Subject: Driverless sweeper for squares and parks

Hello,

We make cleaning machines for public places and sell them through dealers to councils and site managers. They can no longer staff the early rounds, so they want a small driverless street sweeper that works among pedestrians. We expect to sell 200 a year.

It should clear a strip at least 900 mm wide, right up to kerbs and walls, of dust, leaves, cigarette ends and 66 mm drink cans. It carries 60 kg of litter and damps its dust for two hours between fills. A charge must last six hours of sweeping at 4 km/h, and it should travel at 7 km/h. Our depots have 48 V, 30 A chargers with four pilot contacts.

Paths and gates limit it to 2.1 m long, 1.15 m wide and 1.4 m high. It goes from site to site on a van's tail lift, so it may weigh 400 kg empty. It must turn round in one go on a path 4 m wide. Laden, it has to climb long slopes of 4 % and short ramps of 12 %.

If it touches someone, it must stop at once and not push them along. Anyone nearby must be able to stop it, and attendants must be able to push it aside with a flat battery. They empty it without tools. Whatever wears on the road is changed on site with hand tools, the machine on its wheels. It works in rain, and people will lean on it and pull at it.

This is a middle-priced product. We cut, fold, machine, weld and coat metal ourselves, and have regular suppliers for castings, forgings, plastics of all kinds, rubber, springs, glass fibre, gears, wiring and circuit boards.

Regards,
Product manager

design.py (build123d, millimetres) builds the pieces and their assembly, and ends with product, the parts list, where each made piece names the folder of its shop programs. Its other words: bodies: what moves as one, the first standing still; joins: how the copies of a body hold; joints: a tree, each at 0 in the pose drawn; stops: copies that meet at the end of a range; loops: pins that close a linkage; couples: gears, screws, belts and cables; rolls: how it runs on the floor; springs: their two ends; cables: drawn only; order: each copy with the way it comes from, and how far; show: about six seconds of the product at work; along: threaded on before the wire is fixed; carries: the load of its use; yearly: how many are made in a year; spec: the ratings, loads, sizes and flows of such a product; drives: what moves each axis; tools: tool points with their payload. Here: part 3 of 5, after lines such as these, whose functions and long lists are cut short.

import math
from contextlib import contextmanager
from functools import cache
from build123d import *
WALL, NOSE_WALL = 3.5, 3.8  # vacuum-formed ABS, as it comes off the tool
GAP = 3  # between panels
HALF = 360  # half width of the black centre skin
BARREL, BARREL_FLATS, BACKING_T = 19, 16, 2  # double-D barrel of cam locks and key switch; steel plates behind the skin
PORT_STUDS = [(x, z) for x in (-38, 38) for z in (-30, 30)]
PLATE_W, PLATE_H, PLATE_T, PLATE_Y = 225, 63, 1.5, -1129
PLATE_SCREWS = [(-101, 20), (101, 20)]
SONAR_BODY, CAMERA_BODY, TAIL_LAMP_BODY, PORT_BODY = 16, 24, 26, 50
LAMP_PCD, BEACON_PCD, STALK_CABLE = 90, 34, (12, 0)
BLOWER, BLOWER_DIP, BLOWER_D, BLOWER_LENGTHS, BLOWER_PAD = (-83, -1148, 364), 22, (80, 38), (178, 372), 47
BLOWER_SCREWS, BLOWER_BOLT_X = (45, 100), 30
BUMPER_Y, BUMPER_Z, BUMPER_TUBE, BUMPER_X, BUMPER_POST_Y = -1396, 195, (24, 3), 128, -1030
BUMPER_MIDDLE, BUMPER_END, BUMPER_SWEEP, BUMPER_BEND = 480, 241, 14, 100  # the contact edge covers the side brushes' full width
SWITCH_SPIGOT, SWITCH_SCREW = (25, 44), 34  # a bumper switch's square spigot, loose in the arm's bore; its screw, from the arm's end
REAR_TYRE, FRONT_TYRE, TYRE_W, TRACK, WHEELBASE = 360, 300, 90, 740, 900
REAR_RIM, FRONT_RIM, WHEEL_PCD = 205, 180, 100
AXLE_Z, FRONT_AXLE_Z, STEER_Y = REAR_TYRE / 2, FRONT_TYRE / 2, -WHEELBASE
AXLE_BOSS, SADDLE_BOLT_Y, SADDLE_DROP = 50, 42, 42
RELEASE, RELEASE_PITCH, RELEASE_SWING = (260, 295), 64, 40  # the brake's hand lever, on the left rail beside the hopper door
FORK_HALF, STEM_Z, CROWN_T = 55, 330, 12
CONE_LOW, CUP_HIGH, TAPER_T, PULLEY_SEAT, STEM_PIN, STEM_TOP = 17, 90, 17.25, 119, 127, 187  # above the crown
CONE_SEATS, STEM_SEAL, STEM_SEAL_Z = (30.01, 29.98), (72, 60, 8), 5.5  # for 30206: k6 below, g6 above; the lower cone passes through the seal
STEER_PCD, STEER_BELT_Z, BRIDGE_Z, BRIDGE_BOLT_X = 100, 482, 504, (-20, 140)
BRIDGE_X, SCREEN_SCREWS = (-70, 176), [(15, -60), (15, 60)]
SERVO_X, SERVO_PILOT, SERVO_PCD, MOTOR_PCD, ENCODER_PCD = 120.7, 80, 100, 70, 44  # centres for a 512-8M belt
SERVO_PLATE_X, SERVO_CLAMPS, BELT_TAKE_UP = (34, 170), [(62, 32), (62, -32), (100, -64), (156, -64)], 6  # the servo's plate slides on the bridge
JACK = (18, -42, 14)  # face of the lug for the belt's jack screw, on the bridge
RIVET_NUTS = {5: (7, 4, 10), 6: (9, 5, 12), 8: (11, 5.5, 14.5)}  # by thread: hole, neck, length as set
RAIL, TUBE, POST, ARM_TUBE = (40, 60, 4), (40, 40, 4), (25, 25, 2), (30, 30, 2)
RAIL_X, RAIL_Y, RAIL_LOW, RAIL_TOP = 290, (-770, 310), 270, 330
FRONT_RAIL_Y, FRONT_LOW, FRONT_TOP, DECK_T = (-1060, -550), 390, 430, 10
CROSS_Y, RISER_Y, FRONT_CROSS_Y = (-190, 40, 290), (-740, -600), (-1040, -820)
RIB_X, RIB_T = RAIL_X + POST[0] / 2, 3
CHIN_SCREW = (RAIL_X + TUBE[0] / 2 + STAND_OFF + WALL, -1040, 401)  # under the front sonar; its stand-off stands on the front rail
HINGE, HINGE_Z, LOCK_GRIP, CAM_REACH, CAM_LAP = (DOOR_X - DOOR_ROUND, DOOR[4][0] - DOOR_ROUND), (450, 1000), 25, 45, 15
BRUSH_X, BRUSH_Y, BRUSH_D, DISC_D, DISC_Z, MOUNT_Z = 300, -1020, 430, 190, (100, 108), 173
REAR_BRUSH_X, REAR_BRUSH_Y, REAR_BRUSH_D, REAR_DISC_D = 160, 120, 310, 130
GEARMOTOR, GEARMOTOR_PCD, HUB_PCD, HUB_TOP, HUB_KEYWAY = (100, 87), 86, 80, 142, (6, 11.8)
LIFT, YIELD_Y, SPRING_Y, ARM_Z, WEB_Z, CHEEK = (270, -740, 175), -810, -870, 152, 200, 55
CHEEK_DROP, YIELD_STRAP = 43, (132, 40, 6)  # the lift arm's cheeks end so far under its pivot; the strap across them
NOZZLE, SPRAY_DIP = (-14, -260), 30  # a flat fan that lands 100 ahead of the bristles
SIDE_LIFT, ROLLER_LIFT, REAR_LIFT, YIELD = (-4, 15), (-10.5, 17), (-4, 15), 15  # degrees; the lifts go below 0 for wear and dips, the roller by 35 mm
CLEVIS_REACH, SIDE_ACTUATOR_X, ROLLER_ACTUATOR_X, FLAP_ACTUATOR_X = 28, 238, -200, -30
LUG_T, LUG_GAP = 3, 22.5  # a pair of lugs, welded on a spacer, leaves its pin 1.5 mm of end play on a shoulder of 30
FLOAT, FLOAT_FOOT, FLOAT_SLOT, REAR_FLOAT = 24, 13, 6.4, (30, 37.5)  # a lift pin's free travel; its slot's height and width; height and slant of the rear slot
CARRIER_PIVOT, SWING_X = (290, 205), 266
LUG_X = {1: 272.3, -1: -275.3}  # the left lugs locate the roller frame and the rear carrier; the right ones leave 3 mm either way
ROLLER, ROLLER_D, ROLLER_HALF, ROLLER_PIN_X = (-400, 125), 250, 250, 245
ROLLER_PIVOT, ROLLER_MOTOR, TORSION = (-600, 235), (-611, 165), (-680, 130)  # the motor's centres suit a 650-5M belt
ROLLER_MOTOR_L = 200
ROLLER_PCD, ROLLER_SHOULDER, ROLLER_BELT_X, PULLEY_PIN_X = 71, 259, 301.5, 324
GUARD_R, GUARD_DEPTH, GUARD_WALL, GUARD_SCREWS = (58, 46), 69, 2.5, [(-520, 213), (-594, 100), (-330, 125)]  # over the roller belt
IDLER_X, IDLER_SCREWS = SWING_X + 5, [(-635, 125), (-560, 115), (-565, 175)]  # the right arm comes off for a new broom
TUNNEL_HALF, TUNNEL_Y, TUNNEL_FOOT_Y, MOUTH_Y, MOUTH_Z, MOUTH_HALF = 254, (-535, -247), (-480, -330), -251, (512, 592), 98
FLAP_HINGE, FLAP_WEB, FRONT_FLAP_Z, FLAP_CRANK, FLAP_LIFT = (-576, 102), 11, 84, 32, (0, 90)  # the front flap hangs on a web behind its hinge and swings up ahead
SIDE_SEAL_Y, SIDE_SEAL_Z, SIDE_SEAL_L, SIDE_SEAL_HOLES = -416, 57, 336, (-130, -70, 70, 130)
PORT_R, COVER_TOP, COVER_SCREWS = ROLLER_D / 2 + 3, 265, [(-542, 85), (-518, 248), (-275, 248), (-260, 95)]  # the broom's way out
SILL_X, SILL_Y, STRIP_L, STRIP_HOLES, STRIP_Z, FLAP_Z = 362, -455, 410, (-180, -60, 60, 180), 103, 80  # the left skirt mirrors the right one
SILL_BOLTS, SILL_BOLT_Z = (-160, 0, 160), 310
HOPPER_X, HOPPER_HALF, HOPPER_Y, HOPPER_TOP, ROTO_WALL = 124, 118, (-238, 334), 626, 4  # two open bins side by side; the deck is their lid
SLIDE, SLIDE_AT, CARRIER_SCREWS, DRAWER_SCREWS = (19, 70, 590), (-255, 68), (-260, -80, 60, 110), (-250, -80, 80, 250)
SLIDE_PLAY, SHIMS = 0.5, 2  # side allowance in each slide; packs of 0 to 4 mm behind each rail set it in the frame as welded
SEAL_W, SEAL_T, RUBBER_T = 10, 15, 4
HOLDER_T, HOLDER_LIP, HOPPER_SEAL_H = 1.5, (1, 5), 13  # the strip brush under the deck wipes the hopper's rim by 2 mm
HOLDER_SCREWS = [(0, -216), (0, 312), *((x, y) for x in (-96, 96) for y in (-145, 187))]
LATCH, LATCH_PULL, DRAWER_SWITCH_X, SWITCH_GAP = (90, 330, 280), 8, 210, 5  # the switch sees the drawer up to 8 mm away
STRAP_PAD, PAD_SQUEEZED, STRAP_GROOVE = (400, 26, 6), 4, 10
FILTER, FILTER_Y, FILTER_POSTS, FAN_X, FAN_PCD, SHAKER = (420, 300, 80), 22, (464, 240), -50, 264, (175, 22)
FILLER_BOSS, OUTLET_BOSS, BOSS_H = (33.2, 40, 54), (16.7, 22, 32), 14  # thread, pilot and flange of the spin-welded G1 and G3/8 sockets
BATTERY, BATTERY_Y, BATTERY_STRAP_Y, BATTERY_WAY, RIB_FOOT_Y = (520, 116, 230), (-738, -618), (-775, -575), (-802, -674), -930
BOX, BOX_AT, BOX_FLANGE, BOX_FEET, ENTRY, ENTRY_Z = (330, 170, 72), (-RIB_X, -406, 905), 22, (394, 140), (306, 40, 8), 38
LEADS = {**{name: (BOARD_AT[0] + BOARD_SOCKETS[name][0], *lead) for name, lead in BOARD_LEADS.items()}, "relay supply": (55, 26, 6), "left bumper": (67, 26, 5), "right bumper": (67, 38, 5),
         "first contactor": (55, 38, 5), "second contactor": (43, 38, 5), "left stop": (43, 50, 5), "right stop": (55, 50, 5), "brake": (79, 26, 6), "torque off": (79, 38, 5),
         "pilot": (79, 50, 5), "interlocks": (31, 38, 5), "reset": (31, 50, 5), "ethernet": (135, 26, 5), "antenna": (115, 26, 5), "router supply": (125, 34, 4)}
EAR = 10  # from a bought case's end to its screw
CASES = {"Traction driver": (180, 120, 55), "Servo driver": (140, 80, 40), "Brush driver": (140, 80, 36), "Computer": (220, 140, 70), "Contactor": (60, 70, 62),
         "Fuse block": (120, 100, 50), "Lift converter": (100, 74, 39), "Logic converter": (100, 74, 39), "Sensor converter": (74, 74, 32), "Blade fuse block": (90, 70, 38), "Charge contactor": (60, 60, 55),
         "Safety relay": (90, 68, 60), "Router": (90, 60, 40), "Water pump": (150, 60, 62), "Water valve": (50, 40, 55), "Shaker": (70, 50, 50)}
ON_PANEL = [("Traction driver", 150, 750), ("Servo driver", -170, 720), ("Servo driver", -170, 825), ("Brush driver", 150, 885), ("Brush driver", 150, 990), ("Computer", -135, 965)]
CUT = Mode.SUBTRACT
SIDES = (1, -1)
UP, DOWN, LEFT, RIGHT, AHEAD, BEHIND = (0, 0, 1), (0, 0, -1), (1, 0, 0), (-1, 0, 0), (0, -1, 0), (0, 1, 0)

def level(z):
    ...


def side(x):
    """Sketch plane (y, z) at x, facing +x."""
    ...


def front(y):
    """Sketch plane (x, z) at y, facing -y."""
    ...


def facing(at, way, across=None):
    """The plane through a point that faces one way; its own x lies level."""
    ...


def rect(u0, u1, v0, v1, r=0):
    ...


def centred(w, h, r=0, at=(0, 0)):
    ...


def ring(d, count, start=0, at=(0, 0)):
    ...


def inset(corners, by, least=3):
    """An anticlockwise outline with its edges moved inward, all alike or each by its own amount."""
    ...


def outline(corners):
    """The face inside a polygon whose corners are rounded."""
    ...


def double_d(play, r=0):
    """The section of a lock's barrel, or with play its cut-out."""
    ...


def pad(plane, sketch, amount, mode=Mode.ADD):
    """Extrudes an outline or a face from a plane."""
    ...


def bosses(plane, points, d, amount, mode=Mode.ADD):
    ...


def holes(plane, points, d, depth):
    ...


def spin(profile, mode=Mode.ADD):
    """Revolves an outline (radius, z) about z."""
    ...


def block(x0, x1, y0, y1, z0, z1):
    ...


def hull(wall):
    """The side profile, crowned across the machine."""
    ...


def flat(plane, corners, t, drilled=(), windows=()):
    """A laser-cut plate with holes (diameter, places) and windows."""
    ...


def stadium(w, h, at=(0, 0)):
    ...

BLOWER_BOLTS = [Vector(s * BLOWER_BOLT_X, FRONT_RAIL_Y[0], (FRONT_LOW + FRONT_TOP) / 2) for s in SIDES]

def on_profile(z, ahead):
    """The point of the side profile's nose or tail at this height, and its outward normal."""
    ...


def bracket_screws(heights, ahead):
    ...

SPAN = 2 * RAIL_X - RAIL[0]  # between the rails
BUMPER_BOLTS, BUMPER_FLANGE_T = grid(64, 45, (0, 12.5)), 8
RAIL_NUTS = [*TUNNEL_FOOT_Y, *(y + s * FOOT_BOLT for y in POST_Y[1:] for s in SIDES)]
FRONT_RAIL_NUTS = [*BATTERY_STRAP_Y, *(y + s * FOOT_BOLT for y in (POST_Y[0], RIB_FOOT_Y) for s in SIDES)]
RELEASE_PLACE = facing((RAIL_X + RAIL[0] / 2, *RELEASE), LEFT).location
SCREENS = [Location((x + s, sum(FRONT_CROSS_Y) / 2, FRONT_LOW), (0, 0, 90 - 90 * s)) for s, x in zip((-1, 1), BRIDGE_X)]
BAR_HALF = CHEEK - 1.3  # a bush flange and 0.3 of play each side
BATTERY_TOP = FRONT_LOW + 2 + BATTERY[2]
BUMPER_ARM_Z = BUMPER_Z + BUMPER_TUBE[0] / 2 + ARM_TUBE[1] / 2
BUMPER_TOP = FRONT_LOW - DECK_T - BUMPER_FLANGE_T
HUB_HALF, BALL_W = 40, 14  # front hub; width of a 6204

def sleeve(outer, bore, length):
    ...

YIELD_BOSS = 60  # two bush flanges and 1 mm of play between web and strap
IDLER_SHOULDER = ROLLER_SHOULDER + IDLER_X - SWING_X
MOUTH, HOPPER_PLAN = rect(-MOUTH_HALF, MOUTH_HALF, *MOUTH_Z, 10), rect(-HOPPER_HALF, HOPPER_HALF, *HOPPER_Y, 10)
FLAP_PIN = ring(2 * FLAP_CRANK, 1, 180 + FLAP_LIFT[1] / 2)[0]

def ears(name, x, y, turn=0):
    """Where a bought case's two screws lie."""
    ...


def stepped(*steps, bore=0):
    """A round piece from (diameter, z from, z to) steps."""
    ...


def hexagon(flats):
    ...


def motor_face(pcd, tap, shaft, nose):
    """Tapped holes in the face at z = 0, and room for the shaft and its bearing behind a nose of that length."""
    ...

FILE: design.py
def keyed_shaft(d, journal, nose, shoulder, end, key, key_length=24):
    with BuildPart() as shaft:
        add(stepped((journal, -shoulder, 28 - nose), (journal + 10, 8 - nose, 20 - nose), (d - 0.02, -end, -shoulder)))
        pad(level(3 - end), rect(0, d / 2 + 0.4 * key, 0.01 - key / 2, key / 2 - 0.01), key_length)
    return shaft.part


def make_gearmotor():
    r, h = GEARMOTOR[0] / 2, GEARMOTOR[1]
    with BuildPart() as case:
        spin([(0, -28), (35, -28, 5), (35, 0), (r, 0), (r, h - 14), (r - 1, h - 13), (r, h - 12), (r, h, 5), (0, h)])
        motor_face(GEARMOTOR_PCD, 6, 24, 28)
    return case.part


def make_gearmotor_shaft():
    with BuildPart() as shaft:
        add(keyed_shaft(18, 24, 28, MOUNT_Z - HUB_TOP, 65, 6))
        holes(level(-65), [(0, 0)], 8, 20)
    return shaft.part


def make_steering_servo():
    with BuildPart() as case:
        pad(Plane.XY, centred(90, 90, 6), 20)
        add(stepped((SERVO_PILOT, -3, 0), (80, 20, 100), (56, 195, 225)))
        pad(level(100), centred(60, 60, 6), 95)
        motor_face(SERVO_PCD, 6, 25, 3)
    return case.part


def make_servo_shaft():
    return keyed_shaft(20, 25, 3, 11.5, 59, 6, 36)


def make_roller_motor():
    with BuildPart() as case:
        add(stepped((50, -3, 0), (90, 0, ROLLER_MOTOR_L - 20), (70, ROLLER_MOTOR_L - 20, ROLLER_MOTOR_L)))
        motor_face(MOTOR_PCD, 5, 17, 3)
    return case.part


def make_roller_motor_shaft():
    return keyed_shaft(14, 17, 3, 19.5, 62, 5, 32)


def pulley(belt, small, bore, hub, pin=None, key=None):
    """An HTD pulley about the belt's middle, its hub at +z; the small one has flanges, a keyway and a set screw, the large one a cross pin (diameter, z)."""
    pitch, half, teeth = belt[0], belt[1] / 2 + 2, belt[2 + small]
    r = pitch * (teeth / math.tau - 0.1)
    with BuildPart() as wheel:
        Cylinder(r, 2 * half)
        holes(level(-half), ring(2 * r - 0.24 * pitch, teeth), 0.62 * pitch, 2 * half)
        add(stepped((hub, half, half + 16)))
        if small:
            for s in SIDES:
                bosses(level(s * half), [(0, 0)], 2 * r + 5, s * 1.5)
            pad(level(-half - 2), rect(0, bore / 2 + 0.45 * key, -key / 2, key / 2), 2 * half + 20, CUT)
            holes(front(0), [(0, half + 8)], 5, -hub)
        else:
            holes(side(-hub), [(0, pin[1])], pin[0], 2 * hub)
        Cylinder(bore / 2, 100, mode=CUT)
    return wheel.part


def make_belt(belt, centres):
    """The large pulley lies at the origin, the small one along x."""
    pitch, width = belt[:2]
    r1, r2 = (n * pitch / math.tau for n in belt[2:])
    lean = math.asin((r1 - r2) / centres)

    def loop(out):
        a, b = (Vector(x + (r + out) * math.sin(lean), (r + out) * math.cos(lean)) for x, r in ((0, r1), (centres, r2)))
        c, d = Vector(b.X, -b.Y), Vector(a.X, -a.Y)
        return Face(Wire([Edge.make_line(a, b), Edge.make_three_point_arc(b, (centres + r2 + out, 0), c), Edge.make_line(c, d), Edge.make_three_point_arc(d, (-r1 - out, 0), a)]))
    with BuildPart() as band:
        pad(level(-width / 2), loop(0.22 * pitch), width)
        pad(level(-width / 2), loop(-0.1 * pitch), width, CUT)
        for run in loop(-0.13 * pitch).edges().filter_by(GeomType.LINE):  # the teeth of the free runs
            bosses(level(-width / 2), [tuple(run @ (k * pitch / run.length))[:2] for k in range(2, int(run.length / pitch) - 1)], 0.56 * pitch, width)
    return band.part


def make_brush_disc(d):
    r, (low, top) = d / 2, DISC_Z
    with BuildPart() as plate:
        spin([(20, low), (r, low), (r, top, 4), (20, top)])
        holes(level(low), ring(HUB_PCD, 3), 6.6, top - low)
    return plate.part


def make_bristles(d, root, tufts):
    def fringe(z, outer, depth):
        return level(z) * outline([p for pair in zip(ring(outer, tufts), ring(outer - depth, tufts, 180 / tufts)) for p in pair])
    with BuildPart() as bristles:
        loft([fringe(DISC_Z[0], root, 8), fringe(10, d, 8 * d / root), fringe(0, d - 14, 8 * (d - 14) / root)], ruled=True)
        spin([(0, 0), (d / 2 - 45, 0), (HUB_PCD / 2 + 9, DISC_Z[0]), (0, DISC_Z[0])], CUT)
    return bristles.part


def make_roller_core():
    with BuildPart() as core:
        spin(rect(12.6, 55, -ROLLER_HALF, ROLLER_HALF))
        spin(rect(0, 49, 25 - ROLLER_HALF, ROLLER_HALF - 25), CUT)
        for s in SIDES:  # the drive pins lie between the lugs
            pad(level(s * (ROLLER_PIN_X - 4.1)), centred(120, 8.3), s * 12, CUT)
    return core.part


def make_roller_bristles():
    r = ROLLER_D / 2
    with BuildPart() as rows:
        with BuildSketch():
            with PolarLocations(0, 8, 22.5):
                Polygon((50, -4), (r, -15), (r, 15), (50, 4), align=None)
            Circle(r, mode=Mode.INTERSECT)
            Circle(57)
            Circle(55, mode=CUT)
        extrude(amount=ROLLER_HALF - 11, both=True)
    return rows.part


def make_actuator(shut):
    nose = shut - 25
    with BuildPart() as housing:
        pad(level(14), stadium(82, 44, (-19, 0)), 30)
        pad(front(10), [(-10, -10, 9.5), (10, -10, 9.5), (10, 15), (-10, 15)], 20)
        add(stepped((33, 44, nose - 14), (36, nose - 14, nose)))
        bosses(level(44), [(-38, 0)], 34, 58)
        holes(level(42), [(0, 0)], 20.2, nose)
        holes(front(10), [(0, 0)], 6.2, 20)
    return housing.part


def make_actuator_rod(shut):
    with BuildPart() as rod:
        spin([(0, 44 - shut), (10, 44 - shut), (10, 8), (8, 10), (0, 10)])
        holes(front(10), [(0, 0)], 6.2, 20)
    return rod.part


def make_case(name):
    w, d, h = CASES[name]
    with BuildPart() as case:
        pad(Plane.XY, centred(w + 4 * EAR, min(d, 30), 4), 3)
        holes(Plane.XY, ears(name, 0, 0), 5.5, 3)
        if name in ("Water pump", "Shaker"):  # a motor beside its head
            bosses(side(-w / 2), [(0, h - d / 2 + 1)], d - 2, 0.7 * w)
            pad(Plane.XY, rect(0.15 * w, w / 2, -d / 2, d / 2, 5), h)
        elif name == "Water valve":  # a coil on its base
            pad(Plane.XY, centred(w, d, 4), 0.55 * h)
            bosses(Plane.XY, [(0, 0)], d - 4, h)
        else:
            pad(Plane.XY, centred(w, d, 4), h)
            if name in [case[0] for case in ON_PANEL]:  # keyed sockets in two rows
                bosses(level(h), [(s * (w / 2 - 10), y) for s in SIDES for y in range(-60, 61, 15) if abs(y) < d / 2 - 6], 12, 5)
            else:  # plug strips at both ends
                pad(side(-w / 2 - 3), rect(6 - d / 2, d / 2 - 6, 12, h - 3, 2), w + 6)
        if w >= 140 and d >= 80:  # cooling fins
            extrude([level(h) * outline(centred(6, d, at=(x, 0))) for x in range(-48, 49, 12)], 10, dir=DOWN, mode=CUT)
    return case.part


def make_grommet():
    with BuildPart() as grommet:
        for z, lip in ((0, 3), (-2, 0), (-4, 1.5)):
            pad(level(z), inset(centred(*ENTRY), -lip), 2)
        for x, z, d in LEADS.values():
            holes(level(-4), [(x, z - ENTRY_Z)], d, 6)
    return grommet.part


def make_seam_strip(y, notch=0):
    """Fills the gap at an end of the roof and laps under both panels."""
    band = lambda top, low, lap: (hull(top) & block(-HALF, HALF, y - lap, y + GAP + lap, 1000, 1250)) - hull(low)
    with BuildPart() as strip:
        add(band(NOSE_WALL, NOSE_WALL + 1.5, 7))
        add(band(0, NOSE_WALL + 1.5, 0))
        if notch:
            add(hull(WALL) & block(-notch, notch, y - 20, y + 20, 1000, 1250), mode=CUT)
    return strip.part


def make_battery():
    end = BATTERY[0] / 2
    with BuildPart() as pack:
        pad(Plane.XY, centred(*BATTERY[:2]), BATTERY[2])
        fillet(pack.edges(), 5)
        pad(side(end), centred(32, 80, 3, (8, 135)), 12)  # power and data sockets
        for s in SIDES:
            pad(side(s * end), stadium(90, 24, (0, 198)), -s * 20, CUT)  # grips
    return pack.part


def make_filter():
    w, d, h = FILTER
    zigzag = [(-w / 2 + 19 + k * (w - 38) / 24, 6 + 44 * (k % 2)) for k in range(25)]
    with BuildPart() as cassette:
        pad(Plane.XY, centred(w, d, 8), h)
        pad(Plane.XY, centred(w - 40, d - 40), h, CUT)
        pad(front(d / 2 - 19), zigzag + [(x, z + 5) for x, z in zigzag[::-1]], d - 38)
    return cassette.part


def make_fan():
    with BuildPart() as volute:
        add(stepped((FAN_PCD + 20, 0, 3), (236, 3, 90), (100, 90, 150)))
        pad(level(14), rect(-10, 60, 0, 160), 70)
        add(stepped((118, 0, 18), (226, 18, 80)), mode=CUT)
        pad(level(18), rect(-6, 56, 0, 160), 62, CUT)
        for x in range(4, 50, 10):
            pad(level(18), rect(x, x + 2, 155, 160), 62)  # finger guard
        holes(Plane.XY, ring(FAN_PCD, 4, 45), 5.5, 3)
        add(stepped((12.1, 80, 122), (30.2, 99.9, 112.1)), mode=CUT)
    return volute.part


def make_impeller():
    with BuildPart() as wheel:
        add(stepped((190, 73, 76), (12, 76, 120), (30, 100, 112)))
        with BuildSketch(level(24)):
            with PolarLocations(72, 9):
                Rectangle(50, 2, rotation=45)
        extrude(amount=50)
    return wheel.part


def make_blower_fan():
    with BuildPart() as duct:
        add(stepped((BLOWER_D[0], 0, BLOWER_LENGTHS[0])))
        pad(Plane.XY, rect(30, BLOWER_PAD, -15, 15), 120)  # saddle
        holes(Plane.XY, [(0, 0)], BLOWER_D[0] - 4, BLOWER_LENGTHS[0])
        holes(side(BLOWER_PAD), [(0, z) for z in BLOWER_SCREWS], 5, -8)
        add(stepped((34, 0, 70)))
        with BuildSketch():
            with PolarLocations(27.5, 7):
                Rectangle(23, 2)
        extrude(amount=15)
    return duct.part


def make_blower_grille():
    r = BLOWER_D[0] / 2
    with BuildPart() as grille:
        add(stepped((2 * r, -8, 0), bore=2 * r - 4))
        for radius in range(5, 36, 6):  # 4 mm gaps, ISO 13857
            spin(rect(radius - 2, radius, -8, -5))
        for size in ((2 * r - 2, 3), (3, 2 * r - 2)):
            pad(level(-8), centred(*size), 3)
    return grille.part


def make_headlamp():
    with BuildPart() as body:
        spin([(0, -30), (35, -30), (35, 0), (52, 0), (58, 2), (63, 11), (64, 22, 3), (54, 22), (48, 16), (48, 12), (0, 12)])
        holes(Plane.XY, ring(LAMP_PCD, 2, 90), 4, 9)
    return body.part


def dome(d, low, high, edge):
    with BuildPart() as lens:
        spin([(0, low), (d / 2, low), (d / 2, high, edge), (0, high)])
    return lens.part

def make_tail_lamp():
    with BuildPart() as lamp:
        add(dome(49, 0, 14, 6))
        add(stepped((TAIL_LAMP_BODY, -18, 0)))
    return lamp.part


def make_beacon():
    with BuildPart() as lamp:
        add(dome(66, 0, 38, 9))
        add(stepped((30, -9, 0)))
    return lamp.part


def flush_unit(face, height, body, depth):
    """A sensor or socket whose flange lies on the skin."""
    with BuildPart() as piece:
        pad(Plane.XY, face, height)
        chamfer(piece.edges().group_by(Axis.Z)[-1], 1)
        add(stepped((body, -depth, 0)))
    return piece.part


def make_outer_ring():
    with BuildPart() as race:
        add(sleeve(47, 28.8, BALL_W))
        add(stepped((41.04, 2.98, BALL_W - 2.98)), mode=CUT)  # raceway; the balls go with the inner ring
    return race.part


def make_rivet_nut(d):
    """As set, its reduced head sunk in the hole's edge and without its collar"""
    hole, neck, length = RIVET_NUTS[d]
    with BuildPart() as nut:
        spin([(d / 2 + 0.3, 0), (hole / 2, 0), (hole / 2, -length), (d / 2, -length), (d / 2, -neck), (d / 2 + 0.3, -neck)])
    return nut.part


def make_tank_boss(thread, pilot, flange):
    """Its flange is spin-welded to the tank's tooled outside, whatever the wall's thickness."""
    return stepped((pilot, -3, 0), (flange, 0, 4), (flange - 6, 4, BOSS_H), bore=thread)


def make_filler_neck():
    bend = 52 - BOSS_H
    with BuildPart() as neck:
        add(stepped((FILLER_BOSS[0], -13, 0), (48, 0, 4), (42, 4, bend)))
        bosses(front(-24), [(0, bend)], 46, -70)
        bosses(front(46), [(0, bend)], 56, -16)  # vented screw cap
        holes(level(-13), [(0, 0)], 27, bend + 13)
        holes(front(-20), [(0, bend)], 38, -76)
    return neck.part


def make_strainer():
    with BuildPart() as outlet:
        pad(Plane.XY, hexagon(24), 6)
        add(stepped((14, -64, -12), (OUTLET_BOSS[0], -12, 0), (8, 6, 21)))
        add(stepped((11, -64, 2), (5, 2, 21)), mode=CUT)
    return outlet.part


def make_bumper_switch():
    """Its screw draws the spigot onto the arm's lower wall."""
    (w, length), floor = SWITCH_SPIGOT, ARM_TUBE[2] - ARM_TUBE[1] / 2
    with BuildPart() as switch:
        pad(Plane.XY, centred(30, 42, 9, (0, 6)), 14)
        pad(Plane.XY, rect(-w / 2, w / 2, floor, floor + w, 3), -length)
        chamfer(switch.edges().group_by(Axis.Z)[0], 1)
        pad(level(14), stadium(13, 22, (0, 6)), -5, CUT)
        holes(front(floor), [(0, -SWITCH_SCREW)], 6, -17)
    return switch.part


def make_lock_plug():
    with BuildPart() as plug:
        add(stepped((12.9, -LOCK_GRIP - 0.1, 1), (16, 1, 2.5)))
        pad(level(2.5), centred(2, 7.5), -10, CUT)
    return plug.part


def make_lock_barrel():
    with BuildPart() as barrel:
        spin([(0, 0), (11.5, 0), (10.5, 2.5), (8.1, 2.5), (8.1, 0.9), (0, 0.9)])
        pad(Plane.XY, double_d(0), -LOCK_GRIP)
        holes(level(1), [(0, 0)], 13, -LOCK_GRIP - 1)
    return barrel.part


def make_key_switch():
    with BuildPart() as switch:
        spin([(0, 0), (11.5, 0), (10.5, 2.5), (0, 2.5)])
        pad(Plane.XY, Rot(0, 0, 90) * double_d(0), -30)
        pad(level(2.5), centred(2, 7.5), -10, CUT)
    return switch.part


def make_charging_socket():
    with BuildPart() as socket:
        add(flush_unit(centred(96, 80, 6), 6, PORT_BODY, 40))
        bosses(Plane.XY, PORT_STUDS, 4, -13)
    return socket.part


def make_plunger_body():
    with BuildPart() as body:
        pad(Plane.XY, hexagon(14), 12)
        add(stepped((12, -11, 0)))
        add(stepped((6.1, -11, 12), (9.1, -3, LATCH_PULL)), mode=CUT)
    return body.part


def make_plunger_pin():
    with BuildPart() as pin:
        add(stepped((6, -20, 100), (9, -3, 0), (20, 97, 121)))
        chamfer(pin.edges().group_by(Axis.Z)[0], 1)
    return pin.part


def make_lock_cam():
    return flat(level(-LOCK_GRIP - 0.1), rect(-9, CAM_REACH, -8, 8, 6), -2)


def make_lock_nut():
    return flat(Plane.XY, hexagon(22), -3, [(BARREL, [(0, 0)])])


def make_steering_encoder():
    with BuildPart() as encoder:
        add(dome(58, 0, 32, 3))
        holes(Plane.XY, [(0, 0)], 15, 16)
        holes(Plane.XY, ring(ENCODER_PCD, 2, 90), 4, 9)
    return encoder.part


def make_encoder_magnet():
    with BuildPart() as magnet:
        pad(Plane.XY, hexagon(10), 5)
        add(stepped((6, -8, 0)))
    return magnet.part


def make_lidar():
    with BuildPart() as lidar:
        pad(Plane.XY, centred(64, 64, 8), 38)
        spin([(0, 38), (23, 38), (23, 61, 22), (0, 61)])
        holes(Plane.XY, ring(48, 2), 4, 7)
    return lidar.part


def make_star_knob():
    with BuildPart() as knob:
        add(stepped((6, -16, 0), (14, 0, 10), (32, 10, 20)))
        holes(level(10), ring(38, 6), 12, 10)
    return knob.part


def make_seal_holder():
    lip, depth = HOLDER_LIP
    with BuildPart() as holder:
        pad(Plane.XY, HOPPER_PLAN, -depth)
        pad(level(-HOLDER_T), inset(HOPPER_PLAN, SEAL_W + 2 * lip), -depth, CUT)
        pad(Plane.XY, inset(HOPPER_PLAN, 32), -HOLDER_T, CUT)
        add(make_hopper_seal(), mode=CUT)  # the channel that grips the brush
        holes(Plane.XY, HOLDER_SCREWS, 5.5, -HOLDER_T)
    return holder.part


def make_hopper_seal():
    """A strip brush with a membrane, through which the hopper's edge slides."""
    return flat(level(-HOLDER_T), inset(HOPPER_PLAN, HOLDER_LIP[0]), HOLDER_T - HOPPER_SEAL_H, windows=[inset(HOPPER_PLAN, HOLDER_LIP[0] + SEAL_W)])


def make_shim_pack():
    """Slotted, so that leaves go in and out over a slackened screw. Those taken out go under its head, which keeps its tip off the middle member."""
    return flat(Plane.XY, centred(30, 50, 3), -SHIMS, windows=[rect(-3.3, 3.3, -40, 3.3, 3.3)])


def make_slide_rail():
    """The fixed member; it lies along x, with its back at z = 0."""
    t, h, length = SLIDE
    with BuildPart() as member:
        pad(Plane.XY, centred(length, h), t - 3)
        pad(level(7), centred(length, h - 8), t, CUT)
        holes(Plane.XY, [(x, 0) for x in CARRIER_SCREWS], 6, 7)
    return member.part


def make_slide_middle():
    t, h, length = SLIDE
    with BuildPart() as member:
        pad(level(7.1), centred(length, h - 8.2), t - 9)
        pad(level(9.1), centred(length, h - 16), t, CUT)
    return member.part


def make_slide_runner():
    t, h, length = SLIDE
    return flat(level(9.2 + SLIDE_PLAY), centred(length, h - 16.2), t - 9.2, [(6, [(x, 0) for x in DRAWER_SCREWS])])


def make_roof_camera():
    with BuildPart() as camera:
        pad(Plane.XY, centred(70, 14, 3), 1)  # adhesive foot
        pad(level(1), centred(124, 26, 6), 17)
    return camera.part


def make_spray_nozzle():
    with BuildPart() as nozzle:
        pad(Plane.XY, hexagon(14), 34)
        add(stepped((10, -15, 0), (20, 34, 52), (8, 52, 64)))
        holes(level(-15), [(0, 0)], 2, 79)
    return nozzle.part


def make_nozzle_head():
    """The cap nut that clamps the nozzle in its plate, with the tip that points ahead and down."""
    tip = facing((0, 0, -15), Vector(AHEAD).rotate(Axis.X, SPRAY_DIP))
    with BuildPart() as head:
        pad(Plane.XY, hexagon(17), -24)
        bosses(tip, [(0, 0)], 6.5, 20)
        add(stepped((10, -11, 0), (4, -17, -11)), mode=CUT)
        holes(tip, [(0, 0)], 1.5, 20)
    return head.part


def make_stop_bolt():
    with BuildPart() as bolt:
        add(stepped((16, -11, 0), (10, -58, -18)))
        pad(level(-18), hexagon(17), 7)
    return bolt.part


# ---- Where each copy lies, in the order of assembly. Nuts lock themselves; metric screws go in with medium threadlocker.
PLACES, BODIES, JOINS, JOINTS, STOPS, LOOPS, COUPLES, DRIVES, SPRINGS = {}, {"frame": []}, [], [], [], [], [], [], []
ORDER, STROKES = [], {}
BENCH = [(ORDER, "frame")]  # the steps and the body that copies are being added to
HANDS = {1: "left", -1: "right"}


def at(x, y, z, way=UP, across=None):
    """The place that points a piece's z one way."""
    return facing((x, y, z), way, across).location


def outward(s):
    return (s, 0, 0)


def spots(place, points, z=0, flip=False):
    return [place * Location((*p, z), (180 * flip, 0, 0)) for p in points]


def copy_of(piece, place, body=None):
    PLACES.setdefault(piece, []).append(place)
    name = f"{piece}-{len(PLACES[piece])}"
    BODIES.setdefault(body or BENCH[-1][1], []).append(name)
    return name


def step(names, place, way, travel, joins):
    come = {"in_place": way} if isinstance(way, str) else {"path": way} if isinstance(way, list) else {"from": way or tuple(Plane(place).z_dir), "travel": travel}
    BENCH[-1][0].append({"put": names, **(come if BENCH[-1][0] else {})})
    JOINS.extend([names[0], other, kind] for kind, others in joins.items() for other in ([others] if isinstance(others, str) else others))


def fit(piece, place, way=None, travel=40, body=None, **joins):
    """Fits one copy, or one at each of a list of places. It comes along its own z unless a way or path is given; weld=, glue= and the like name what it is joined to."""
    if isinstance(place, list):
        return [fit(piece, p, way, travel, body, **joins) for p in place]
    name = copy_of(piece, place, body)
    step([name], place, way, travel, joins)
    return name


def unit(parts, place, way=None, travel=60, **joins):
    """Fits the parts of one bought unit together; a part that moves is (piece, body)."""
    names = [copy_of(p, place) if isinstance(p, str) else copy_of(p[0], place, p[1]) for p in parts]
    step(names, place, way, travel, joins)
    return names


@contextmanager
def built(name, way, travel=0, body=None):
    """A group that is built aside and then brought in."""
    BENCH.append(([], body or BENCH[-1][1]))
    yield
    steps = BENCH.pop()[0]
    BENCH[-1][0].extend([{"group": name, "steps": steps}, {"put": ["@" + name], **({"path": way} if isinstance(way, list) else {"from": way, "travel": travel})}])


def joint(name, on, moves, where, axis, span=None, kind="hinge", **words):
    JOINTS.append({"name": name, "type": kind, "on": on, "moves": moves, "at": where, "axis": axis, **({"range": span} if span else {}), **words})


def drive(name, by, rated, peak, speed, brake=False):
    DRIVES.append({"joint": name, "by": by, "rated": rated, "peak": peak, "speed": speed, "brake": brake})


def rivet_nuts(d, places, wall):
    """Threads for a thin wall; they are set after coating."""
    fit(f"Rivet nut M{d}", places, travel=16, crimp=wall)


def clevis(pin, way, **joins):
    return fit("Clevis", at(*pin, way, Vector(LEFT).cross(Vector(way))), **joins)


def lug_pair(piece, x, y, z, on, way=UP):
    fit(piece, [Pos(x + s * (LUG_GAP + LUG_T) / 2, y, z) for s in SIDES], way, weld=on)


def actuator_pin(pin, hand, body, washer=0):
    """The nut tightens on the shoulder; where the pin lies in a slot, over a washer of this thickness."""
    seat = Vector(pin) - Vector(15 * hand, 0, 0)
    fit("Actuator pin", at(*seat, outward(hand)), travel=42, body=body)
    if washer:
        fit("Washer M5", at(*seat, outward(-hand)), travel=10.5, body=body)
    fit("Nut M5", at(*seat, outward(-hand)) * Pos(0, 0, washer), travel=10.5, body=body)


def lift(name, arm, pivot, axis, span, pins, motor_side, pin_side, piece="Actuator", rating=(750, 800, 15)):
    """A lift hinge with its screw actuator, which is pinned to its arm first. Raised, the actuator stands at an end switch; its potentiometer gives the
    working height. A broom rides up over humps in the slots of its lugs; run on into the slots, the actuator lets it follow dips, and can't press it down."""
    base, tip = (Vector(p) for p in pins)
    line = tip - base
    worn, stroke = (round(((tip - pivot).rotate(Axis((0, 0, 0), axis), a) + pivot - base).length - line.length) for a in span)
    STROKES[f"{name} stroke"] = stroke
    place = at(*base, line, Vector(LEFT).cross(line) * motor_side)
    parts = [copy_of(piece, place, f"{name} actuator"), copy_of(f"{piece} rod", place * Pos(0, 0, line.length), f"{name} rod")]
    step(parts, place, UP, 60, {})
    actuator_pin(tip, pin_side, arm, washer=1)
    joint(name, "frame", arm, pivot, axis, [span[0] - 0.5, span[1] + 0.5])
    joint(f"{name} actuator", "frame", f"{name} actuator", base, LEFT, [-25, 25])
    joint(f"{name} stroke", f"{name} actuator", f"{name} rod", base, line.normalized(), sorted([worn, stroke]), "slide")
    LOOPS.append({"between": [f"{name} rod", arm], "at": tip, "axis": LEFT})  # as the arm hangs, at the end of its slots
    drive(f"{name} stroke", parts, *rating, True)  # the driver limits the peak; no brake but a screw that locks itself


def disc_brush(name, x, y, on, bristles, plate_t):
    """Gearmotor, hub and brush on a plate."""
    mount, floor = Pos(x, y, MOUNT_Z), Pos(x, y, 0)
    motor = unit([("Gearmotor", on), ("Gearmotor shaft", name)], mount, travel=80)
    fit("Screw M6x16", spots(mount, ring(GEARMOTOR_PCD, 4, 45), -plate_t, True), body=on)
    fit("Brush hub", Pos(x, y, HUB_TOP), DOWN, body=name)
    fit("Hub washer", at(x, y, DISC_Z[1] - 3, DOWN), body=name)
    fit("Screw M8x20", at(x, y, DISC_Z[1] - 7, DOWN), body=name)
    unit([(f"{bristles} brush disc", name), (f"{bristles} bristles", name)], floor, DOWN)
    fit("Screw M6x16", spots(floor, ring(HUB_PCD, 3), DISC_Z[0], True), body=name)
    joint(name, on, name, (x, y, MOUNT_Z - 14), UP)
    drive(name, motor, 7, 16, 600)


def cased(name, place):
    fit(name, place, travel=80)
    return spots(place, ears(name, 0, 0), 3)


def skin_brackets(heights, ahead, panel):
    for p, normal in (on_profile(z, ahead) for z in heights):
        for s in SIDES:
            fit("Skin bracket", at(*p, Vector(outward(s)).cross(normal), outward(s)), tuple(-normal), glue=panel)


def bracket_bolts(heights, ahead):
    fit("Screw M6x16", [at(s * (RIB_X + 2 * RIB_T), y, z, outward(s)) for y, z in bracket_screws(heights, ahead) for s in SIDES])


def number_plate(place, wall):
    fit("Plate", place)
    fit("Button screw M4x16", spots(place, PLATE_SCREWS, PLATE_T))
    fit("Nut M4", spots(place, PLATE_SCREWS, -wall, True), travel=15)


SIDE_PIN_Y = FRONT_CROSS_Y[1] - TUBE[0] / 2 - CLEVIS_REACH
SIDE_PINS = {s: [(s * SIDE_ACTUATOR_X, SIDE_PIN_Y, z) for z in (FRONT_TOP - 8, WEB_Z + FLOAT_FOOT + FLOAT)] for s in SIDES}
ROLLER_PINS = [(ROLLER_ACTUATOR_X, RISER_Y[0] + RAIL[0] / 2 + CLEVIS_REACH, RAIL_TOP + 14.5), (ROLLER_ACTUATOR_X, TORSION[0], TORSION[1] + TUBE[1] / 2 + FLOAT_FOOT)]
REAR_PINS = [(0, CROSS_Y[2] - TUBE[0] / 2 - CLEVIS_REACH, RAIL_TOP - 14), (0, 94, MOUNT_Z + REAR_FLOAT[0])]
FLAP_PINS = [(FLAP_ACTUATOR_X, RISER_Y[1], RAIL_TOP - CLEVIS_REACH), (FLAP_ACTUATOR_X, FLAP_HINGE[0] + FLAP_PIN[0], FLAP_HINGE[1] + FLAP_PIN[1])]


def fit_chassis():
    """MAG-welded in a jig, then powder coated."""
    cross_z, front_z = RAIL_TOP - TUBE[1] / 2, (FRONT_LOW + FRONT_TOP) / 2
    left = fit("Main rail", Pos(RAIL_X, 0, (RAIL_LOW + RAIL_TOP) / 2))
    cross = [fit(piece, at(-SPAN / 2, y, cross_z, LEFT), UP, 80, weld=left) for piece, y in zip(("Cross tube", "Cross tube", "Rear cross tube"), CROSS_Y)]
    rails = {1: left, -1: fit("Main rail", Pos(-RAIL_X, 0, (RAIL_LOW + RAIL_TOP) / 2), RIGHT, weld=cross)}
    risers = fit("Riser beam", [at(-SPAN / 2 - RAIL[0], y, RAIL_TOP + RAIL[1] / 2, LEFT) for y in RISER_Y], UP, weld=rails.values())
    front_rails = fit("Front rail", [Pos(s * RAIL_X, 0, front_z) for s in SIDES], weld=risers)
    front_cross = fit("Front cross tube", [Pos(0, y, front_z) for y in FRONT_CROSS_Y], travel=60, weld=front_rails)
    fit("Steering deck", Pos(0, STEER_Y, FRONT_LOW - DECK_T), DOWN, weld=front_rails + front_cross)
    fit("Battery tray", Pos(0, sum(BATTERY_Y) / 2, FRONT_LOW), travel=60, weld=risers)
    for s in SIDES:
        fit("Axle seat", Pos(s * RAIL_X, 0, AXLE_Z), DOWN, weld=rails[s])
        arm = fit("Brush hanger", Pos(s * (RAIL_X - 5), *LIFT[1:]), DOWN, weld=rails[s])
        fit("Pivot bar", at(s * LIFT[0], *LIFT[1:], outward(s)), travel=100, weld=arm)
        fit("Roller lug", Pos(LUG_X[s] + 5 * s, *ROLLER_PIVOT), DOWN, weld=rails[s])
        fit("Carrier lug", Pos(LUG_X[s] + 5 * s, *CARRIER_PIVOT), DOWN, weld=rails[s])
        clevis(SIDE_PINS[s][0], AHEAD, weld=front_cross[1])
        fit("Stand-off", at(s * (RAIL_X + TUBE[0] / 2), *CHIN_SCREW[1:], outward(s)), weld=front_rails[SIDES.index(s)])
    clevis(ROLLER_PINS[0], BEHIND, weld=risers[0])
    clevis(FLAP_PINS[0], DOWN, weld=risers[1])
    clevis(REAR_PINS[0], AHEAD, weld=cross[2])
    fit("Latch lug", Pos(*LATCH), DOWN, weld=cross[2])
    for s in SIDES:
        rivet_nuts(8, [Pos(s * RAIL_X, y, RAIL_TOP) for y in RAIL_NUTS], rails[s])
        rivet_nuts(8, [Pos(s * RAIL_X, y, FRONT_TOP) for y in FRONT_RAIL_NUTS], front_rails[SIDES.index(s)])
        rivet_nuts(6, [at(s * (RAIL_X + RAIL[0] / 2), SILL_Y + y, SILL_BOLT_Z, outward(s)) for y in SILL_BOLTS], rails[s])
    for y, beam in zip(FRONT_CROSS_Y, front_cross):
        rivet_nuts(8, [Pos(x, y, FRONT_TOP) for x in BRIDGE_BOLT_X], beam)
    rivet_nuts(8, [at(*p, AHEAD) for p in BLOWER_BOLTS], front_cross[0])
    rivet_nuts(6, spots(RELEASE_PLACE, ring(RELEASE_PITCH, 2)), left)


def fit_steering():
    axis, top = Pos(0, STEER_Y, 0), Pos(0, STEER_Y, BRIDGE_Z + 4)
    low, high = at(0, STEER_Y, STEM_Z + CONE_LOW + TAPER_T, DOWN), axis * Pos(0, 0, STEM_Z + CUP_HIGH)
    housing = fit("Steering housing", axis * Pos(0, 0, STEM_Z), DOWN, 120)
    fit("Screw M8x20", spots(axis, ring(STEER_PCD, 4, 45), FRONT_LOW - DECK_T - 12, True))
    fit("Taper cup", [low, high], press=housing)
    fit("Stem seal", axis * Pos(0, 0, STEM_Z + STEM_SEAL_Z), DOWN, press=housing)
    with built("fork", DOWN, 220, "fork"):
        crown = fit("Fork crown", axis * Pos(0, 0, STEM_Z - CROWN_T))
        stem = fit("Stem", axis * Pos(0, 0, STEM_Z), weld=crown)
        fit("Fork leg", [Pos(s * (FORK_HALF + 4), STEER_Y, FRONT_AXLE_Z) for s in SIDES], DOWN, weld=crown)
        fit("Taper cone", low, UP, 200, press=stem)  # pressed on at the bench by its inner ring; it goes in and out with the fork
        with built("front wheel", DOWN, 200):
            unit([("Front rim", "front wheel"), ("Front tyre", "front wheel")], at(0, STEER_Y, FRONT_AXLE_Z, LEFT))
            fit("Front axle", at(0, STEER_Y, FRONT_AXLE_Z, LEFT), travel=110)
            for s in SIDES:
                unit([("Ball bearing outer ring", "front wheel"), "Ball bearing inner ring"], at(s * (HUB_HALF - BALL_W), STEER_Y, FRONT_AXLE_Z, outward(s)), press="Front rim-1")
                fit("Wheel spacer", at(s * HUB_HALF, STEER_Y, FRONT_AXLE_Z, outward(s)))
        fit("Screw M10x25", [at(s * (FORK_HALF + 8), STEER_Y, FRONT_AXLE_Z, outward(s)) for s in SIDES])
    fit("Taper cone", high, travel=110, body="fork")  # it slides, and the nut sets it
    fit("Stem nut", high * Pos(0, 0, TAPER_T), travel=100, body="fork")
    large = fit("Stem pulley", at(0, STEER_Y, STEER_BELT_Z, DOWN), UP, 90, "fork")
    fit("Spring pin 8x50", at(-25, STEER_Y, STEM_Z + STEM_PIN, LEFT), travel=60, body="fork", press=[stem, large])
    fit("Encoder magnet", axis * Pos(0, 0, STEM_Z + STEM_TOP), body="fork")
    with built("steering drive", UP, 120):
        bridge = fit("Steering bridge", axis * Pos(0, 0, FRONT_TOP))
        fit("Jack lug", top * Pos(*JACK), weld=bridge)
        fit("Clinch nut M6", spots(top, SERVO_CLAMPS, -4, True), travel=15, press=bridge)
        with built("servo", UP, 80):
            fit("Servo plate", top)
            face = top * Pos(SERVO_X, 0, 4)
            servo = unit(["Steering servo", ("Servo shaft", "servo shaft")], face, travel=70)
            fit("Screw M6x16", spots(face, ring(SERVO_PCD, 4, 45), -4, True))
            place = at(SERVO_X, STEER_Y, STEER_BELT_Z, DOWN)
            small = fit("Servo pulley", place, travel=60, body="servo shaft")
            fit("Set screw", place * at(0, 10 + 10, 25, BEHIND), travel=20, body="servo shaft")
        fit("Steering encoder", top)
        fit("Screw M4x10", spots(axis, ring(ENCODER_PCD, 2, 90), BRIDGE_Z, True))
    fit("Screw M8x20", [Pos(x, y, FRONT_TOP + 4) for x in BRIDGE_BOLT_X for y in FRONT_CROSS_Y])
    belt = fit("Steering belt", axis * Pos(0, 0, STEER_BELT_Z), "threaded")  # it is laid round the stem before the bridge goes on, then tensioned
    with built("jack screw", RIGHT, 40):
        fit("Button screw M6x30", top * at(SERVO_PLATE_X[0] - 30, *JACK[1:], RIGHT))
        fit("Nut M6", top * at(*JACK, RIGHT), LEFT)
    fit("Flange screw M6x12", spots(top, SERVO_CLAMPS, 4))
    joint("steering", "frame", "fork", (0, STEER_Y, FRONT_LOW), UP, [-90, 90])
    joint("servo", "frame", "servo shaft", (SERVO_X, STEER_Y, BRIDGE_Z + 19), UP)
    joint("front wheel", "fork", "front wheel", (0, STEER_Y, FRONT_AXLE_Z), LEFT)
    COUPLES.append({"follows": "servo", "drive": "steering", "between": [small, large], "belt": belt})
    drive("steering", servo, 55, 110, 60)  # 0.64 N m x 50 x 2, less losses


def fit_transaxle():
    case = copy_of("Transaxle", Pos(0, 0, AXLE_Z))
    hubs = {s: at(s * TRACK / 2, 0, AXLE_Z, outward(s)) for s in SIDES}
    shafts = {s: copy_of("Half shaft", hubs[s], f"{HANDS[s]} wheel") for s in SIDES}
    step([case, *shafts.values()], None, DOWN, 120, {})
    for s, hand in HANDS.items():
        wheel = f"{hand} wheel"
        fit("Axle saddle", Pos(s * RAIL_X, 0, AXLE_Z), DOWN, 70)
        fit("Screw M10x80", [at(s * RAIL_X, k * SADDLE_BOLT_Y, AXLE_Z - SADDLE_DROP, DOWN) for k in SIDES], travel=90)
        unit([("Rear rim", wheel), ("Rear tyre", wheel)], hubs[s], travel=100)
        fit("Nut M10", spots(hubs[s], ring(WHEEL_PCD, 4, 45), 6), body=wheel)
        joint(wheel, "frame", wheel, (s * 330, 0, AXLE_Z), LEFT)
        drive(wheel, [case, shafts[s]], 29, 75, 708, True)  # half of 2.55 N m x 25, less losses; 8 km/h; laden, 5 % slopes without end and short ramps of 15 %. One motor and brake serve both through the differential


def fit_brake_release():
    """Pulled back into its detent, the lever lifts the brake by a Bowden cable, without key or power; its switch then bars the drives."""
    lever = unit(["Release base", ("Release lever", "release lever")], RELEASE_PLACE)
    fit("Screw M6x16", spots(RELEASE_PLACE, ring(RELEASE_PITCH, 2), 4))
    joint("brake release", "frame", "release lever", (RELEASE_PLACE * Pos(0, 0, 17)).position, LEFT, [0, RELEASE_SWING], holds_by=lever)


def skirt(piece, place, strip="Clamp strip", row=STRIP_HOLES, screw="Button screw M5x16", way=None):
    fit(piece, place, way, 15)
    fit(strip, place * Pos(0, 0, RUBBER_T), way, 15)
    fit(screw, spots(place, [(x, 0) for x in row], RUBBER_T + 2), travel=20)


def side_seal(x, wall):
    place = at(x, SIDE_SEAL_Y, SIDE_SEAL_Z, outward(math.copysign(1, x)))
    rivet_nuts(5, spots(place, [(y, 0) for y in SIDE_SEAL_HOLES]), wall)
    skirt("Side seal", place, "Seal strip", SIDE_SEAL_HOLES)


def pivot_screws(pivot):
    for s, screw in zip(SIDES, ("Pivot screw", "Long pivot screw")):
        fit(screw, at(LUG_X[s], *pivot, outward(-s)))


def pivot_bushes(pivot, cheeks):
    for s in SIDES:
        fit("Pivot bush", at(s * (SWING_X + 5), *pivot, outward(s)), travel=15, press=cheeks[s])


REAR_FLAP = at(0, TUNNEL_Y[1] + 2, FLAP_Z, BEHIND)


def fit_tunnel():
    with built("tunnel", [(0, 0, 20), (0, 32, 0), (0, 0, 400)]):
        left = fit("Tunnel side", Pos(TUNNEL_HALF + 1, 0, 0))
        hood = fit("Tunnel hood", Pos(), RIGHT, weld=left)
        walls = [hood, fit("Chute floor", Pos(), RIGHT, weld=[left, hood]), fit("Tunnel front", Pos(), RIGHT, weld=left)]
        cheeks = {1: left, -1: fit("Port side", Pos(-TUNNEL_HALF - 1, 0, 0), RIGHT, weld=walls)}
        fit("Chute splitter", Pos(0, MOUTH_Y, MOUTH_Z[0]), BEHIND, 60, weld=walls[1:])
        mouth = fit("Mouth plate", Pos(0, MOUTH_Y, 0), BEHIND, weld=[*cheeks.values(), *walls[1:]])
        for s in SIDES:
            fit("Tunnel foot", [at(s * (TUNNEL_HALF + 2), y + 25 * s, RAIL_TOP, (0, -s, 0)) for y in TUNNEL_FOOT_Y], outward(s), weld=cheeks[s])
        rivet_nuts(5, spots(REAR_FLAP, [(x, 0) for x in STRIP_HOLES]), hood)
        rivet_nuts(5, [at(-TUNNEL_HALF - 2, *p, RIGHT) for p in COVER_SCREWS], cheeks[-1])
    fit("Screw M8x20", [Pos(s * RAIL_X, y, RAIL_TOP + 4) for s in SIDES for y in TUNNEL_FOOT_Y])
    fit("Mouth seal", [at(s * HOPPER_X, MOUTH_Y + 2 + SEAL_T, 0, AHEAD) for s in SIDES], BEHIND, glue=mouth)
    side_seal(TUNNEL_HALF + 2, left)


def roller_bearing(place):
    housing = fit("Bearing housing", place, body="swing frame")
    return unit([("Ball bearing outer ring", "swing frame"), ("Ball bearing inner ring", "roller")], place * Pos(0, 0, -12), tuple(-Plane(place).z_dir), press=housing)[1]


def fit_roller_drive():
    with built("swing frame", [(0, -12, -14), (0, -10, -14), (0, 0, -300)], body="swing frame"):
        torsion = fit("Torsion tube", at(-SWING_X, *TORSION, LEFT))
        arms = {s: fit(arm, Pos(s * (SWING_X + 2.5), 0, 0), outward(s), weld=torsion) for s, arm in zip(SIDES, ("Swing arm", "Stub arm"))}
        lug_pair("Float lug", *ROLLER_PINS[1][:2], TORSION[1] + TUBE[1] / 2, torsion)
        pivot_bushes(ROLLER_PIVOT, arms)
        face = at(SWING_X, *ROLLER_MOTOR, RIGHT, BEHIND)
        motor = unit(["Roller motor", ("Roller motor shaft", "roller motor shaft")], face, travel=70)
        fit("Screw M5x12", spots(face, ring(MOTOR_PCD, 4, 45), -5, True))
        lift("roller lift", "swing frame", (0, *ROLLER_PIVOT), LEFT, ROLLER_LIFT, ROLLER_PINS, -1, 1)
    pivot_screws(ROLLER_PIVOT)
    actuator_pin(ROLLER_PINS[0], 1, "frame")
    seat, cover = at(SWING_X + 5, *ROLLER, LEFT), side(SWING_X + 5).location
    with built("roller shaft", LEFT, 700, "roller"):
        shaft = fit("Roller shaft", at(0, *ROLLER, LEFT, UP))
        fit("Spring pin 8x50", Pos(ROLLER_PIN_X, ROLLER[0], ROLLER[1] - 25), travel=60, press=shaft)
        with built("drive bearing", LEFT, 90):
            JOINS.append([roller_bearing(seat), shaft, "press"])
    fit("Screw M6x12", spots(seat, ring(ROLLER_PCD, 3, 90), 7), body="swing frame")
    large = fit("Roller pulley", at(ROLLER_BELT_X, *ROLLER, LEFT, UP), travel=60, body="roller")
    fit("Spring pin 6x40", Pos(PULLEY_PIN_X, ROLLER[0], ROLLER[1] - 20), travel=50, body="roller", press=[shaft, large])
    place = at(ROLLER_BELT_X, *ROLLER_MOTOR, LEFT)
    small = fit("Motor pulley", place, travel=50, body="roller motor shaft")
    fit("Set screw", place * at(0, 7 + 10, 22.5, BEHIND), travel=20, body="roller motor shaft")
    belt = fit("Roller belt", at(ROLLER_BELT_X, *ROLLER, LEFT, Vector(0, *ROLLER_MOTOR) - Vector(0, *ROLLER)), "threaded", body="swing frame")  # slipped on with the motor slid back, then tensioned
    fit("Belt guard", cover, travel=80, body="swing frame")
    fit("Washer M5", spots(cover, GUARD_SCREWS, 4), body="swing frame")
    fit("Screw M5x10", spots(cover, GUARD_SCREWS, 5), body="swing frame")
    joint("roller", "swing frame", "roller", (0, *ROLLER), RIGHT)
    joint("roller motor", "swing frame", "roller motor shaft", (SWING_X - 11, *ROLLER_MOTOR), RIGHT)
    COUPLES.append({"follows": "roller motor", "drive": "roller", "between": [small, large], "belt": belt})
    drive("roller", motor, 13, 23, 3090)  # 4.77 N m x 64 / 22, less losses


def fit_broom():
    """The broom slides onto its shaft from the right, with the machine on its wheels: sill, idler arm and cover unscrew behind the door."""
    seat, end = at(-IDLER_X - 5, *ROLLER, RIGHT), at(-IDLER_SHOULDER - BALL_W, *ROLLER, RIGHT)
    unit([("Roller core", "roller"), ("Roller bristles", "roller")], at(0, *ROLLER, LEFT, UP), RIGHT, 620)
    fit("Broom collar", at(-ROLLER_HALF, *ROLLER, RIGHT), body="roller")
    with built("port cover", RIGHT, 130):
        side_seal(-TUNNEL_HALF - 4, fit("Port cover", Pos(-TUNNEL_HALF - 3, 0, 0)))
    fit("Button screw M5x12", [at(-TUNNEL_HALF - 4, *p, RIGHT) for p in COVER_SCREWS])
    with built("idler arm", RIGHT, 60, "swing frame"):
        fit("Idler arm", Pos(-IDLER_X - 2.5, 0, 0))
        with built("idler bearing", RIGHT, 40):
            roller_bearing(seat)
        fit("Screw M6x12", spots(seat, ring(ROLLER_PCD, 3, 90), 7))
    fit("Screw M6x12", [at(-IDLER_X - 5, *p, RIGHT) for p in IDLER_SCREWS], body="swing frame")
    fit("Hub washer", end, body="roller")
    fit("Screw M8x20", end * Pos(0, 0, 4), body="roller")


def fit_flaps():
    """The front flap runs 25 mm clear of the road for leaves and butts, opens fully for what the cameras see and every few metres, and shuts on fine dust."""
    skirt("Flap", REAR_FLAP)
    with built("front flap", [(0, 0, -30), (0, -20, 0), (0, 0, -300)], body="front flap"):
        carrier = fit("Flap carrier", Pos(0, *FLAP_HINGE))
        lug_pair("Flap crank", FLAP_ACTUATOR_X, *FLAP_HINGE, carrier, AHEAD)
        fit("Flap bush", [at(s * (TUNNEL_HALF - 2), *FLAP_HINGE, outward(s)) for s in SIDES], travel=15, press=carrier)
        skirt("Front flap", at(0, FLAP_HINGE[0] + FLAP_WEB, FRONT_FLAP_Z, AHEAD), screw="Screw M5x10", way=[(0, 0, -60)])
        lift("flap", "front flap", (0, *FLAP_HINGE), RIGHT, FLAP_LIFT, FLAP_PINS, 1, 1, "Flap actuator", (150, 200, 45))
    for s in SIDES:
        fit("Flap pin", at(s * TUNNEL_HALF, *FLAP_HINGE, outward(-s)), travel=20)
        fit("Nut M5", at(s * (TUNNEL_HALF + 2), *FLAP_HINGE, outward(s)), travel=15)
    actuator_pin(FLAP_PINS[0], 1, "frame")


def fit_sills():
    for s, hand in HANDS.items():
        place = at(s * (SILL_X + 2), SILL_Y, STRIP_Z, outward(s))
        with built(f"{hand} sill", outward(s), 60):
            rivet_nuts(5, spots(place, [(x, 0) for x in STRIP_HOLES]), fit("Sill", Location((0, SILL_Y, 0), (0, 0, 90 - 90 * s))))
            skirt("Side skirt", place)
        fit("Screw M6x16", [at(s * (RAIL_X + RAIL[0] / 2 + 2), SILL_Y + y, SILL_BOLT_Z, outward(s)) for y in SILL_BOLTS])


def fit_rear_brushes():
    """Two discs scrub the damp road behind the pick-up."""
    with built("rear carrier", DOWN, 270, "rear carrier"):
        carrier = fit("Rear carrier", Pos())
        lug_pair("Rear float lug", *REAR_PINS[1], carrier)
        pivot_bushes(CARRIER_PIVOT, {s: carrier for s in SIDES})
        for s, hand in HANDS.items():
            disc_brush(f"{hand} rear brush", s * REAR_BRUSH_X, REAR_BRUSH_Y, "rear carrier", "Rear", 5)
        lift("rear lift", "rear carrier", (0, *CARRIER_PIVOT), RIGHT, REAR_LIFT, REAR_PINS, -1, -1)
    pivot_screws(CARRIER_PIVOT)
    actuator_pin(REAR_PINS[0], -1, "frame")


def fit_side_brush(s):
    hand, x = HANDS[s], s * LIFT[0]
    arm, swing, strap_z = f"{hand} lift arm", f"{hand} brush arm", LIFT[2] - CHEEK_DROP
    boss_z = strap_z + 1
    with built(f"{hand} side brush", DOWN, 200, arm):
        channel = fit("Lift arm", Pos(x, *LIFT[1:]))
        lug_pair("Float lug", *SIDE_PINS[s][1][:2], WEB_Z, channel)
        fit("Yield strap", Pos(x, YIELD_Y, strap_z), DOWN, weld=channel)  # welded on a pin through both holes
        fit("Pivot bush", [at(x + k * CHEEK, *LIFT[1:], outward(-k)) for k in SIDES], travel=15, press=channel)
        stop = fit("Stop bolt", at(x + s * ARM_TUBE[0] / 2, SPRING_Y, ARM_Z, outward(-s)), travel=22)
        fit("Nut M10", at(x + s * (CHEEK + 5), SPRING_Y, ARM_Z, outward(s)))
        with built(swing, [(0, -50, 0), (0, 0, -100)], body=swing):
            beam = fit("Brush arm", Pos(x, YIELD_Y, ARM_Z))
            boss = fit("Yield boss", Pos(x, YIELD_Y, boss_z), weld=beam)
            plate = fit("Motor plate", Location((x, YIELD_Y, MOUNT_Z - 3), (0, 90 - 90 * s, 0)), UP, weld=beam)
            fit("Yield bush", [at(x, YIELD_Y, boss_z, DOWN), at(x, YIELD_Y, boss_z + YIELD_BOSS)], press=boss)
            fit("Spring pin 10x40", at(x + s * (ARM_TUBE[0] / 2 - 0.5), SPRING_Y, ARM_Z, outward(-s)), travel=50, press=beam)
            nozzle = Pos(x + s * NOZZLE[0], YIELD_Y + NOZZLE[1], MOUNT_Z)
            fit("Spray nozzle", nozzle)
            fit("Nozzle head", nozzle * Pos(0, 0, -6), DOWN)
        fit("Yield screw", at(x, YIELD_Y, WEB_Z - 5, DOWN), travel=100)
        fit("Nut M10", Pos(x, YIELD_Y, WEB_Z))  # tightened to 20 N m
        # The spring and the brush's own torque both hold the arm out against its stop bolt; it gives way inward only, to a kerb.
        joint(f"{hand} yield", arm, swing, (x, YIELD_Y, ARM_Z), (0, 0, -s), [0, YIELD])
        ends = [(x - s * reach, SPRING_Y, ARM_Z) for reach in (ARM_TUBE[0] / 2, CHEEK)]
        SPRINGS.append({"copy": fit("Yield spring", at(*ends[0], outward(-s)), DOWN), "from": [swing, ends[0]], "to": [arm, ends[1]]})
        fit("Screw M10x12", at(x - s * (CHEEK + 5), SPRING_Y, ARM_Z, outward(-s)))  # its tip centres the spring
        STOPS.extend({"joint": f"{hand} yield", "at": angle, "between": pair} for angle, pair in ((0, [beam, stop]), (YIELD, [plate, channel])))
        disc_brush(f"{hand} brush", s * BRUSH_X, BRUSH_Y, swing, "Side", 6)
        lift(f"{hand} lift", arm, (x, *LIFT[1:]), RIGHT, SIDE_LIFT, SIDE_PINS[s], 1, -s)
    fit("Pivot screw", [at(x + k * BAR_HALF, *LIFT[1:], outward(k)) for k in SIDES])
    actuator_pin(SIDE_PINS[s][0], -s, "frame")

def fit_bumper():
    with built("bumper", AHEAD, 250):
        bar = fit("Bumper bar", Pos(0, BUMPER_Y, BUMPER_Z))
        arms = fit("Bumper arm", [at(s * BUMPER_X, BUMPER_POST_Y - 15, BUMPER_ARM_Z, AHEAD) for s in SIDES], UP, weld=bar)
        fit("Bumper beam", at(15 - BUMPER_X, BUMPER_Y + 50, BUMPER_ARM_Z, LEFT), UP, weld=arms)
        for s, arm in zip(SIDES, arms):
            post = fit("Bumper post", Pos(s * BUMPER_X, BUMPER_POST_Y, BUMPER_ARM_Z - 15), BEHIND, weld=arm)
            fit("Bumper flange", Pos(s * BUMPER_X, BUMPER_POST_Y, BUMPER_TOP), weld=post)
        fit("Contact edge", Pos(0, BUMPER_Y, BUMPER_Z), AHEAD, 60, glue=bar)
        for s, arm in zip(SIDES, arms):
            fit("Bumper grommet", Pos(s * BUMPER_X, BUMPER_POST_Y - 45, BUMPER_ARM_Z + 15), snap=arm)
            fit("Bumper switch", at(s * BUMPER_X, BUMPER_Y - 10, BUMPER_ARM_Z, AHEAD), travel=60)
            fit("Flange screw M6x16", at(s * BUMPER_X, BUMPER_Y - 10 + SWITCH_SCREW, BUMPER_ARM_Z - 15, DOWN))
            way = Vector(s, 0, 0).rotate(Axis.Z, s * BUMPER_SWEEP)
            end = Vector(s * BUMPER_MIDDLE / 2, BUMPER_Y + BUMPER_BEND, BUMPER_Z) + way.rotate(Axis.Z, -s * 90) * BUMPER_BEND + way * BUMPER_END
            fit("Tube plug", at(*end, way), press=bar)
    for s in SIDES:
        fit("Screw M8x16", spots(Pos(s * BUMPER_X, BUMPER_POST_Y, BUMPER_TOP), BUMPER_BOLTS, 0, True), travel=20)


def fit_screens():
    for place in SCREENS:
        fit("Belt screen", place, travel=130)
        fit("Screw M6x10", spots(place, SCREEN_SCREWS, 2))


def battery_strap(y):
    fit("Strap pad", at(0, y, BATTERY_TOP + PAD_SQUEEZED, DOWN), glue=fit("Battery strap", Pos(0, y, FRONT_TOP)))


def fit_battery():
    """Charged in place. With the left front quarter off, each module is lifted over the rail and drawn out sideways; the rear one is slid forward first."""
    way_out = [(0, 0, 47), (700, 0, 0)]
    fit("Battery", Pos(0, BATTERY_Y[1], FRONT_LOW + 2), [(0, BATTERY_Y[0] - BATTERY_Y[1], 0), *way_out])
    with built("rear battery strap", [(0, 0, 5), (0, 34, 0), (700, 0, 0)]):
        battery_strap(BATTERY_STRAP_Y[1])
    with built("front battery", way_out):
        battery_strap(BATTERY_STRAP_Y[0])
        module = fit("Battery", Pos(0, BATTERY_Y[0], FRONT_LOW + 2), DOWN, 220)
        fit("Strap pad", at(0, BATTERY_Y[0] + BATTERY[1] / 2, FRONT_LOW + 22, BEHIND), glue=module)  # presses both modules against the tray's lips
    fit("Screw M8x20", [Pos(s * RAIL_X, y, FRONT_TOP + 3) for s in SIDES for y in BATTERY_STRAP_Y])
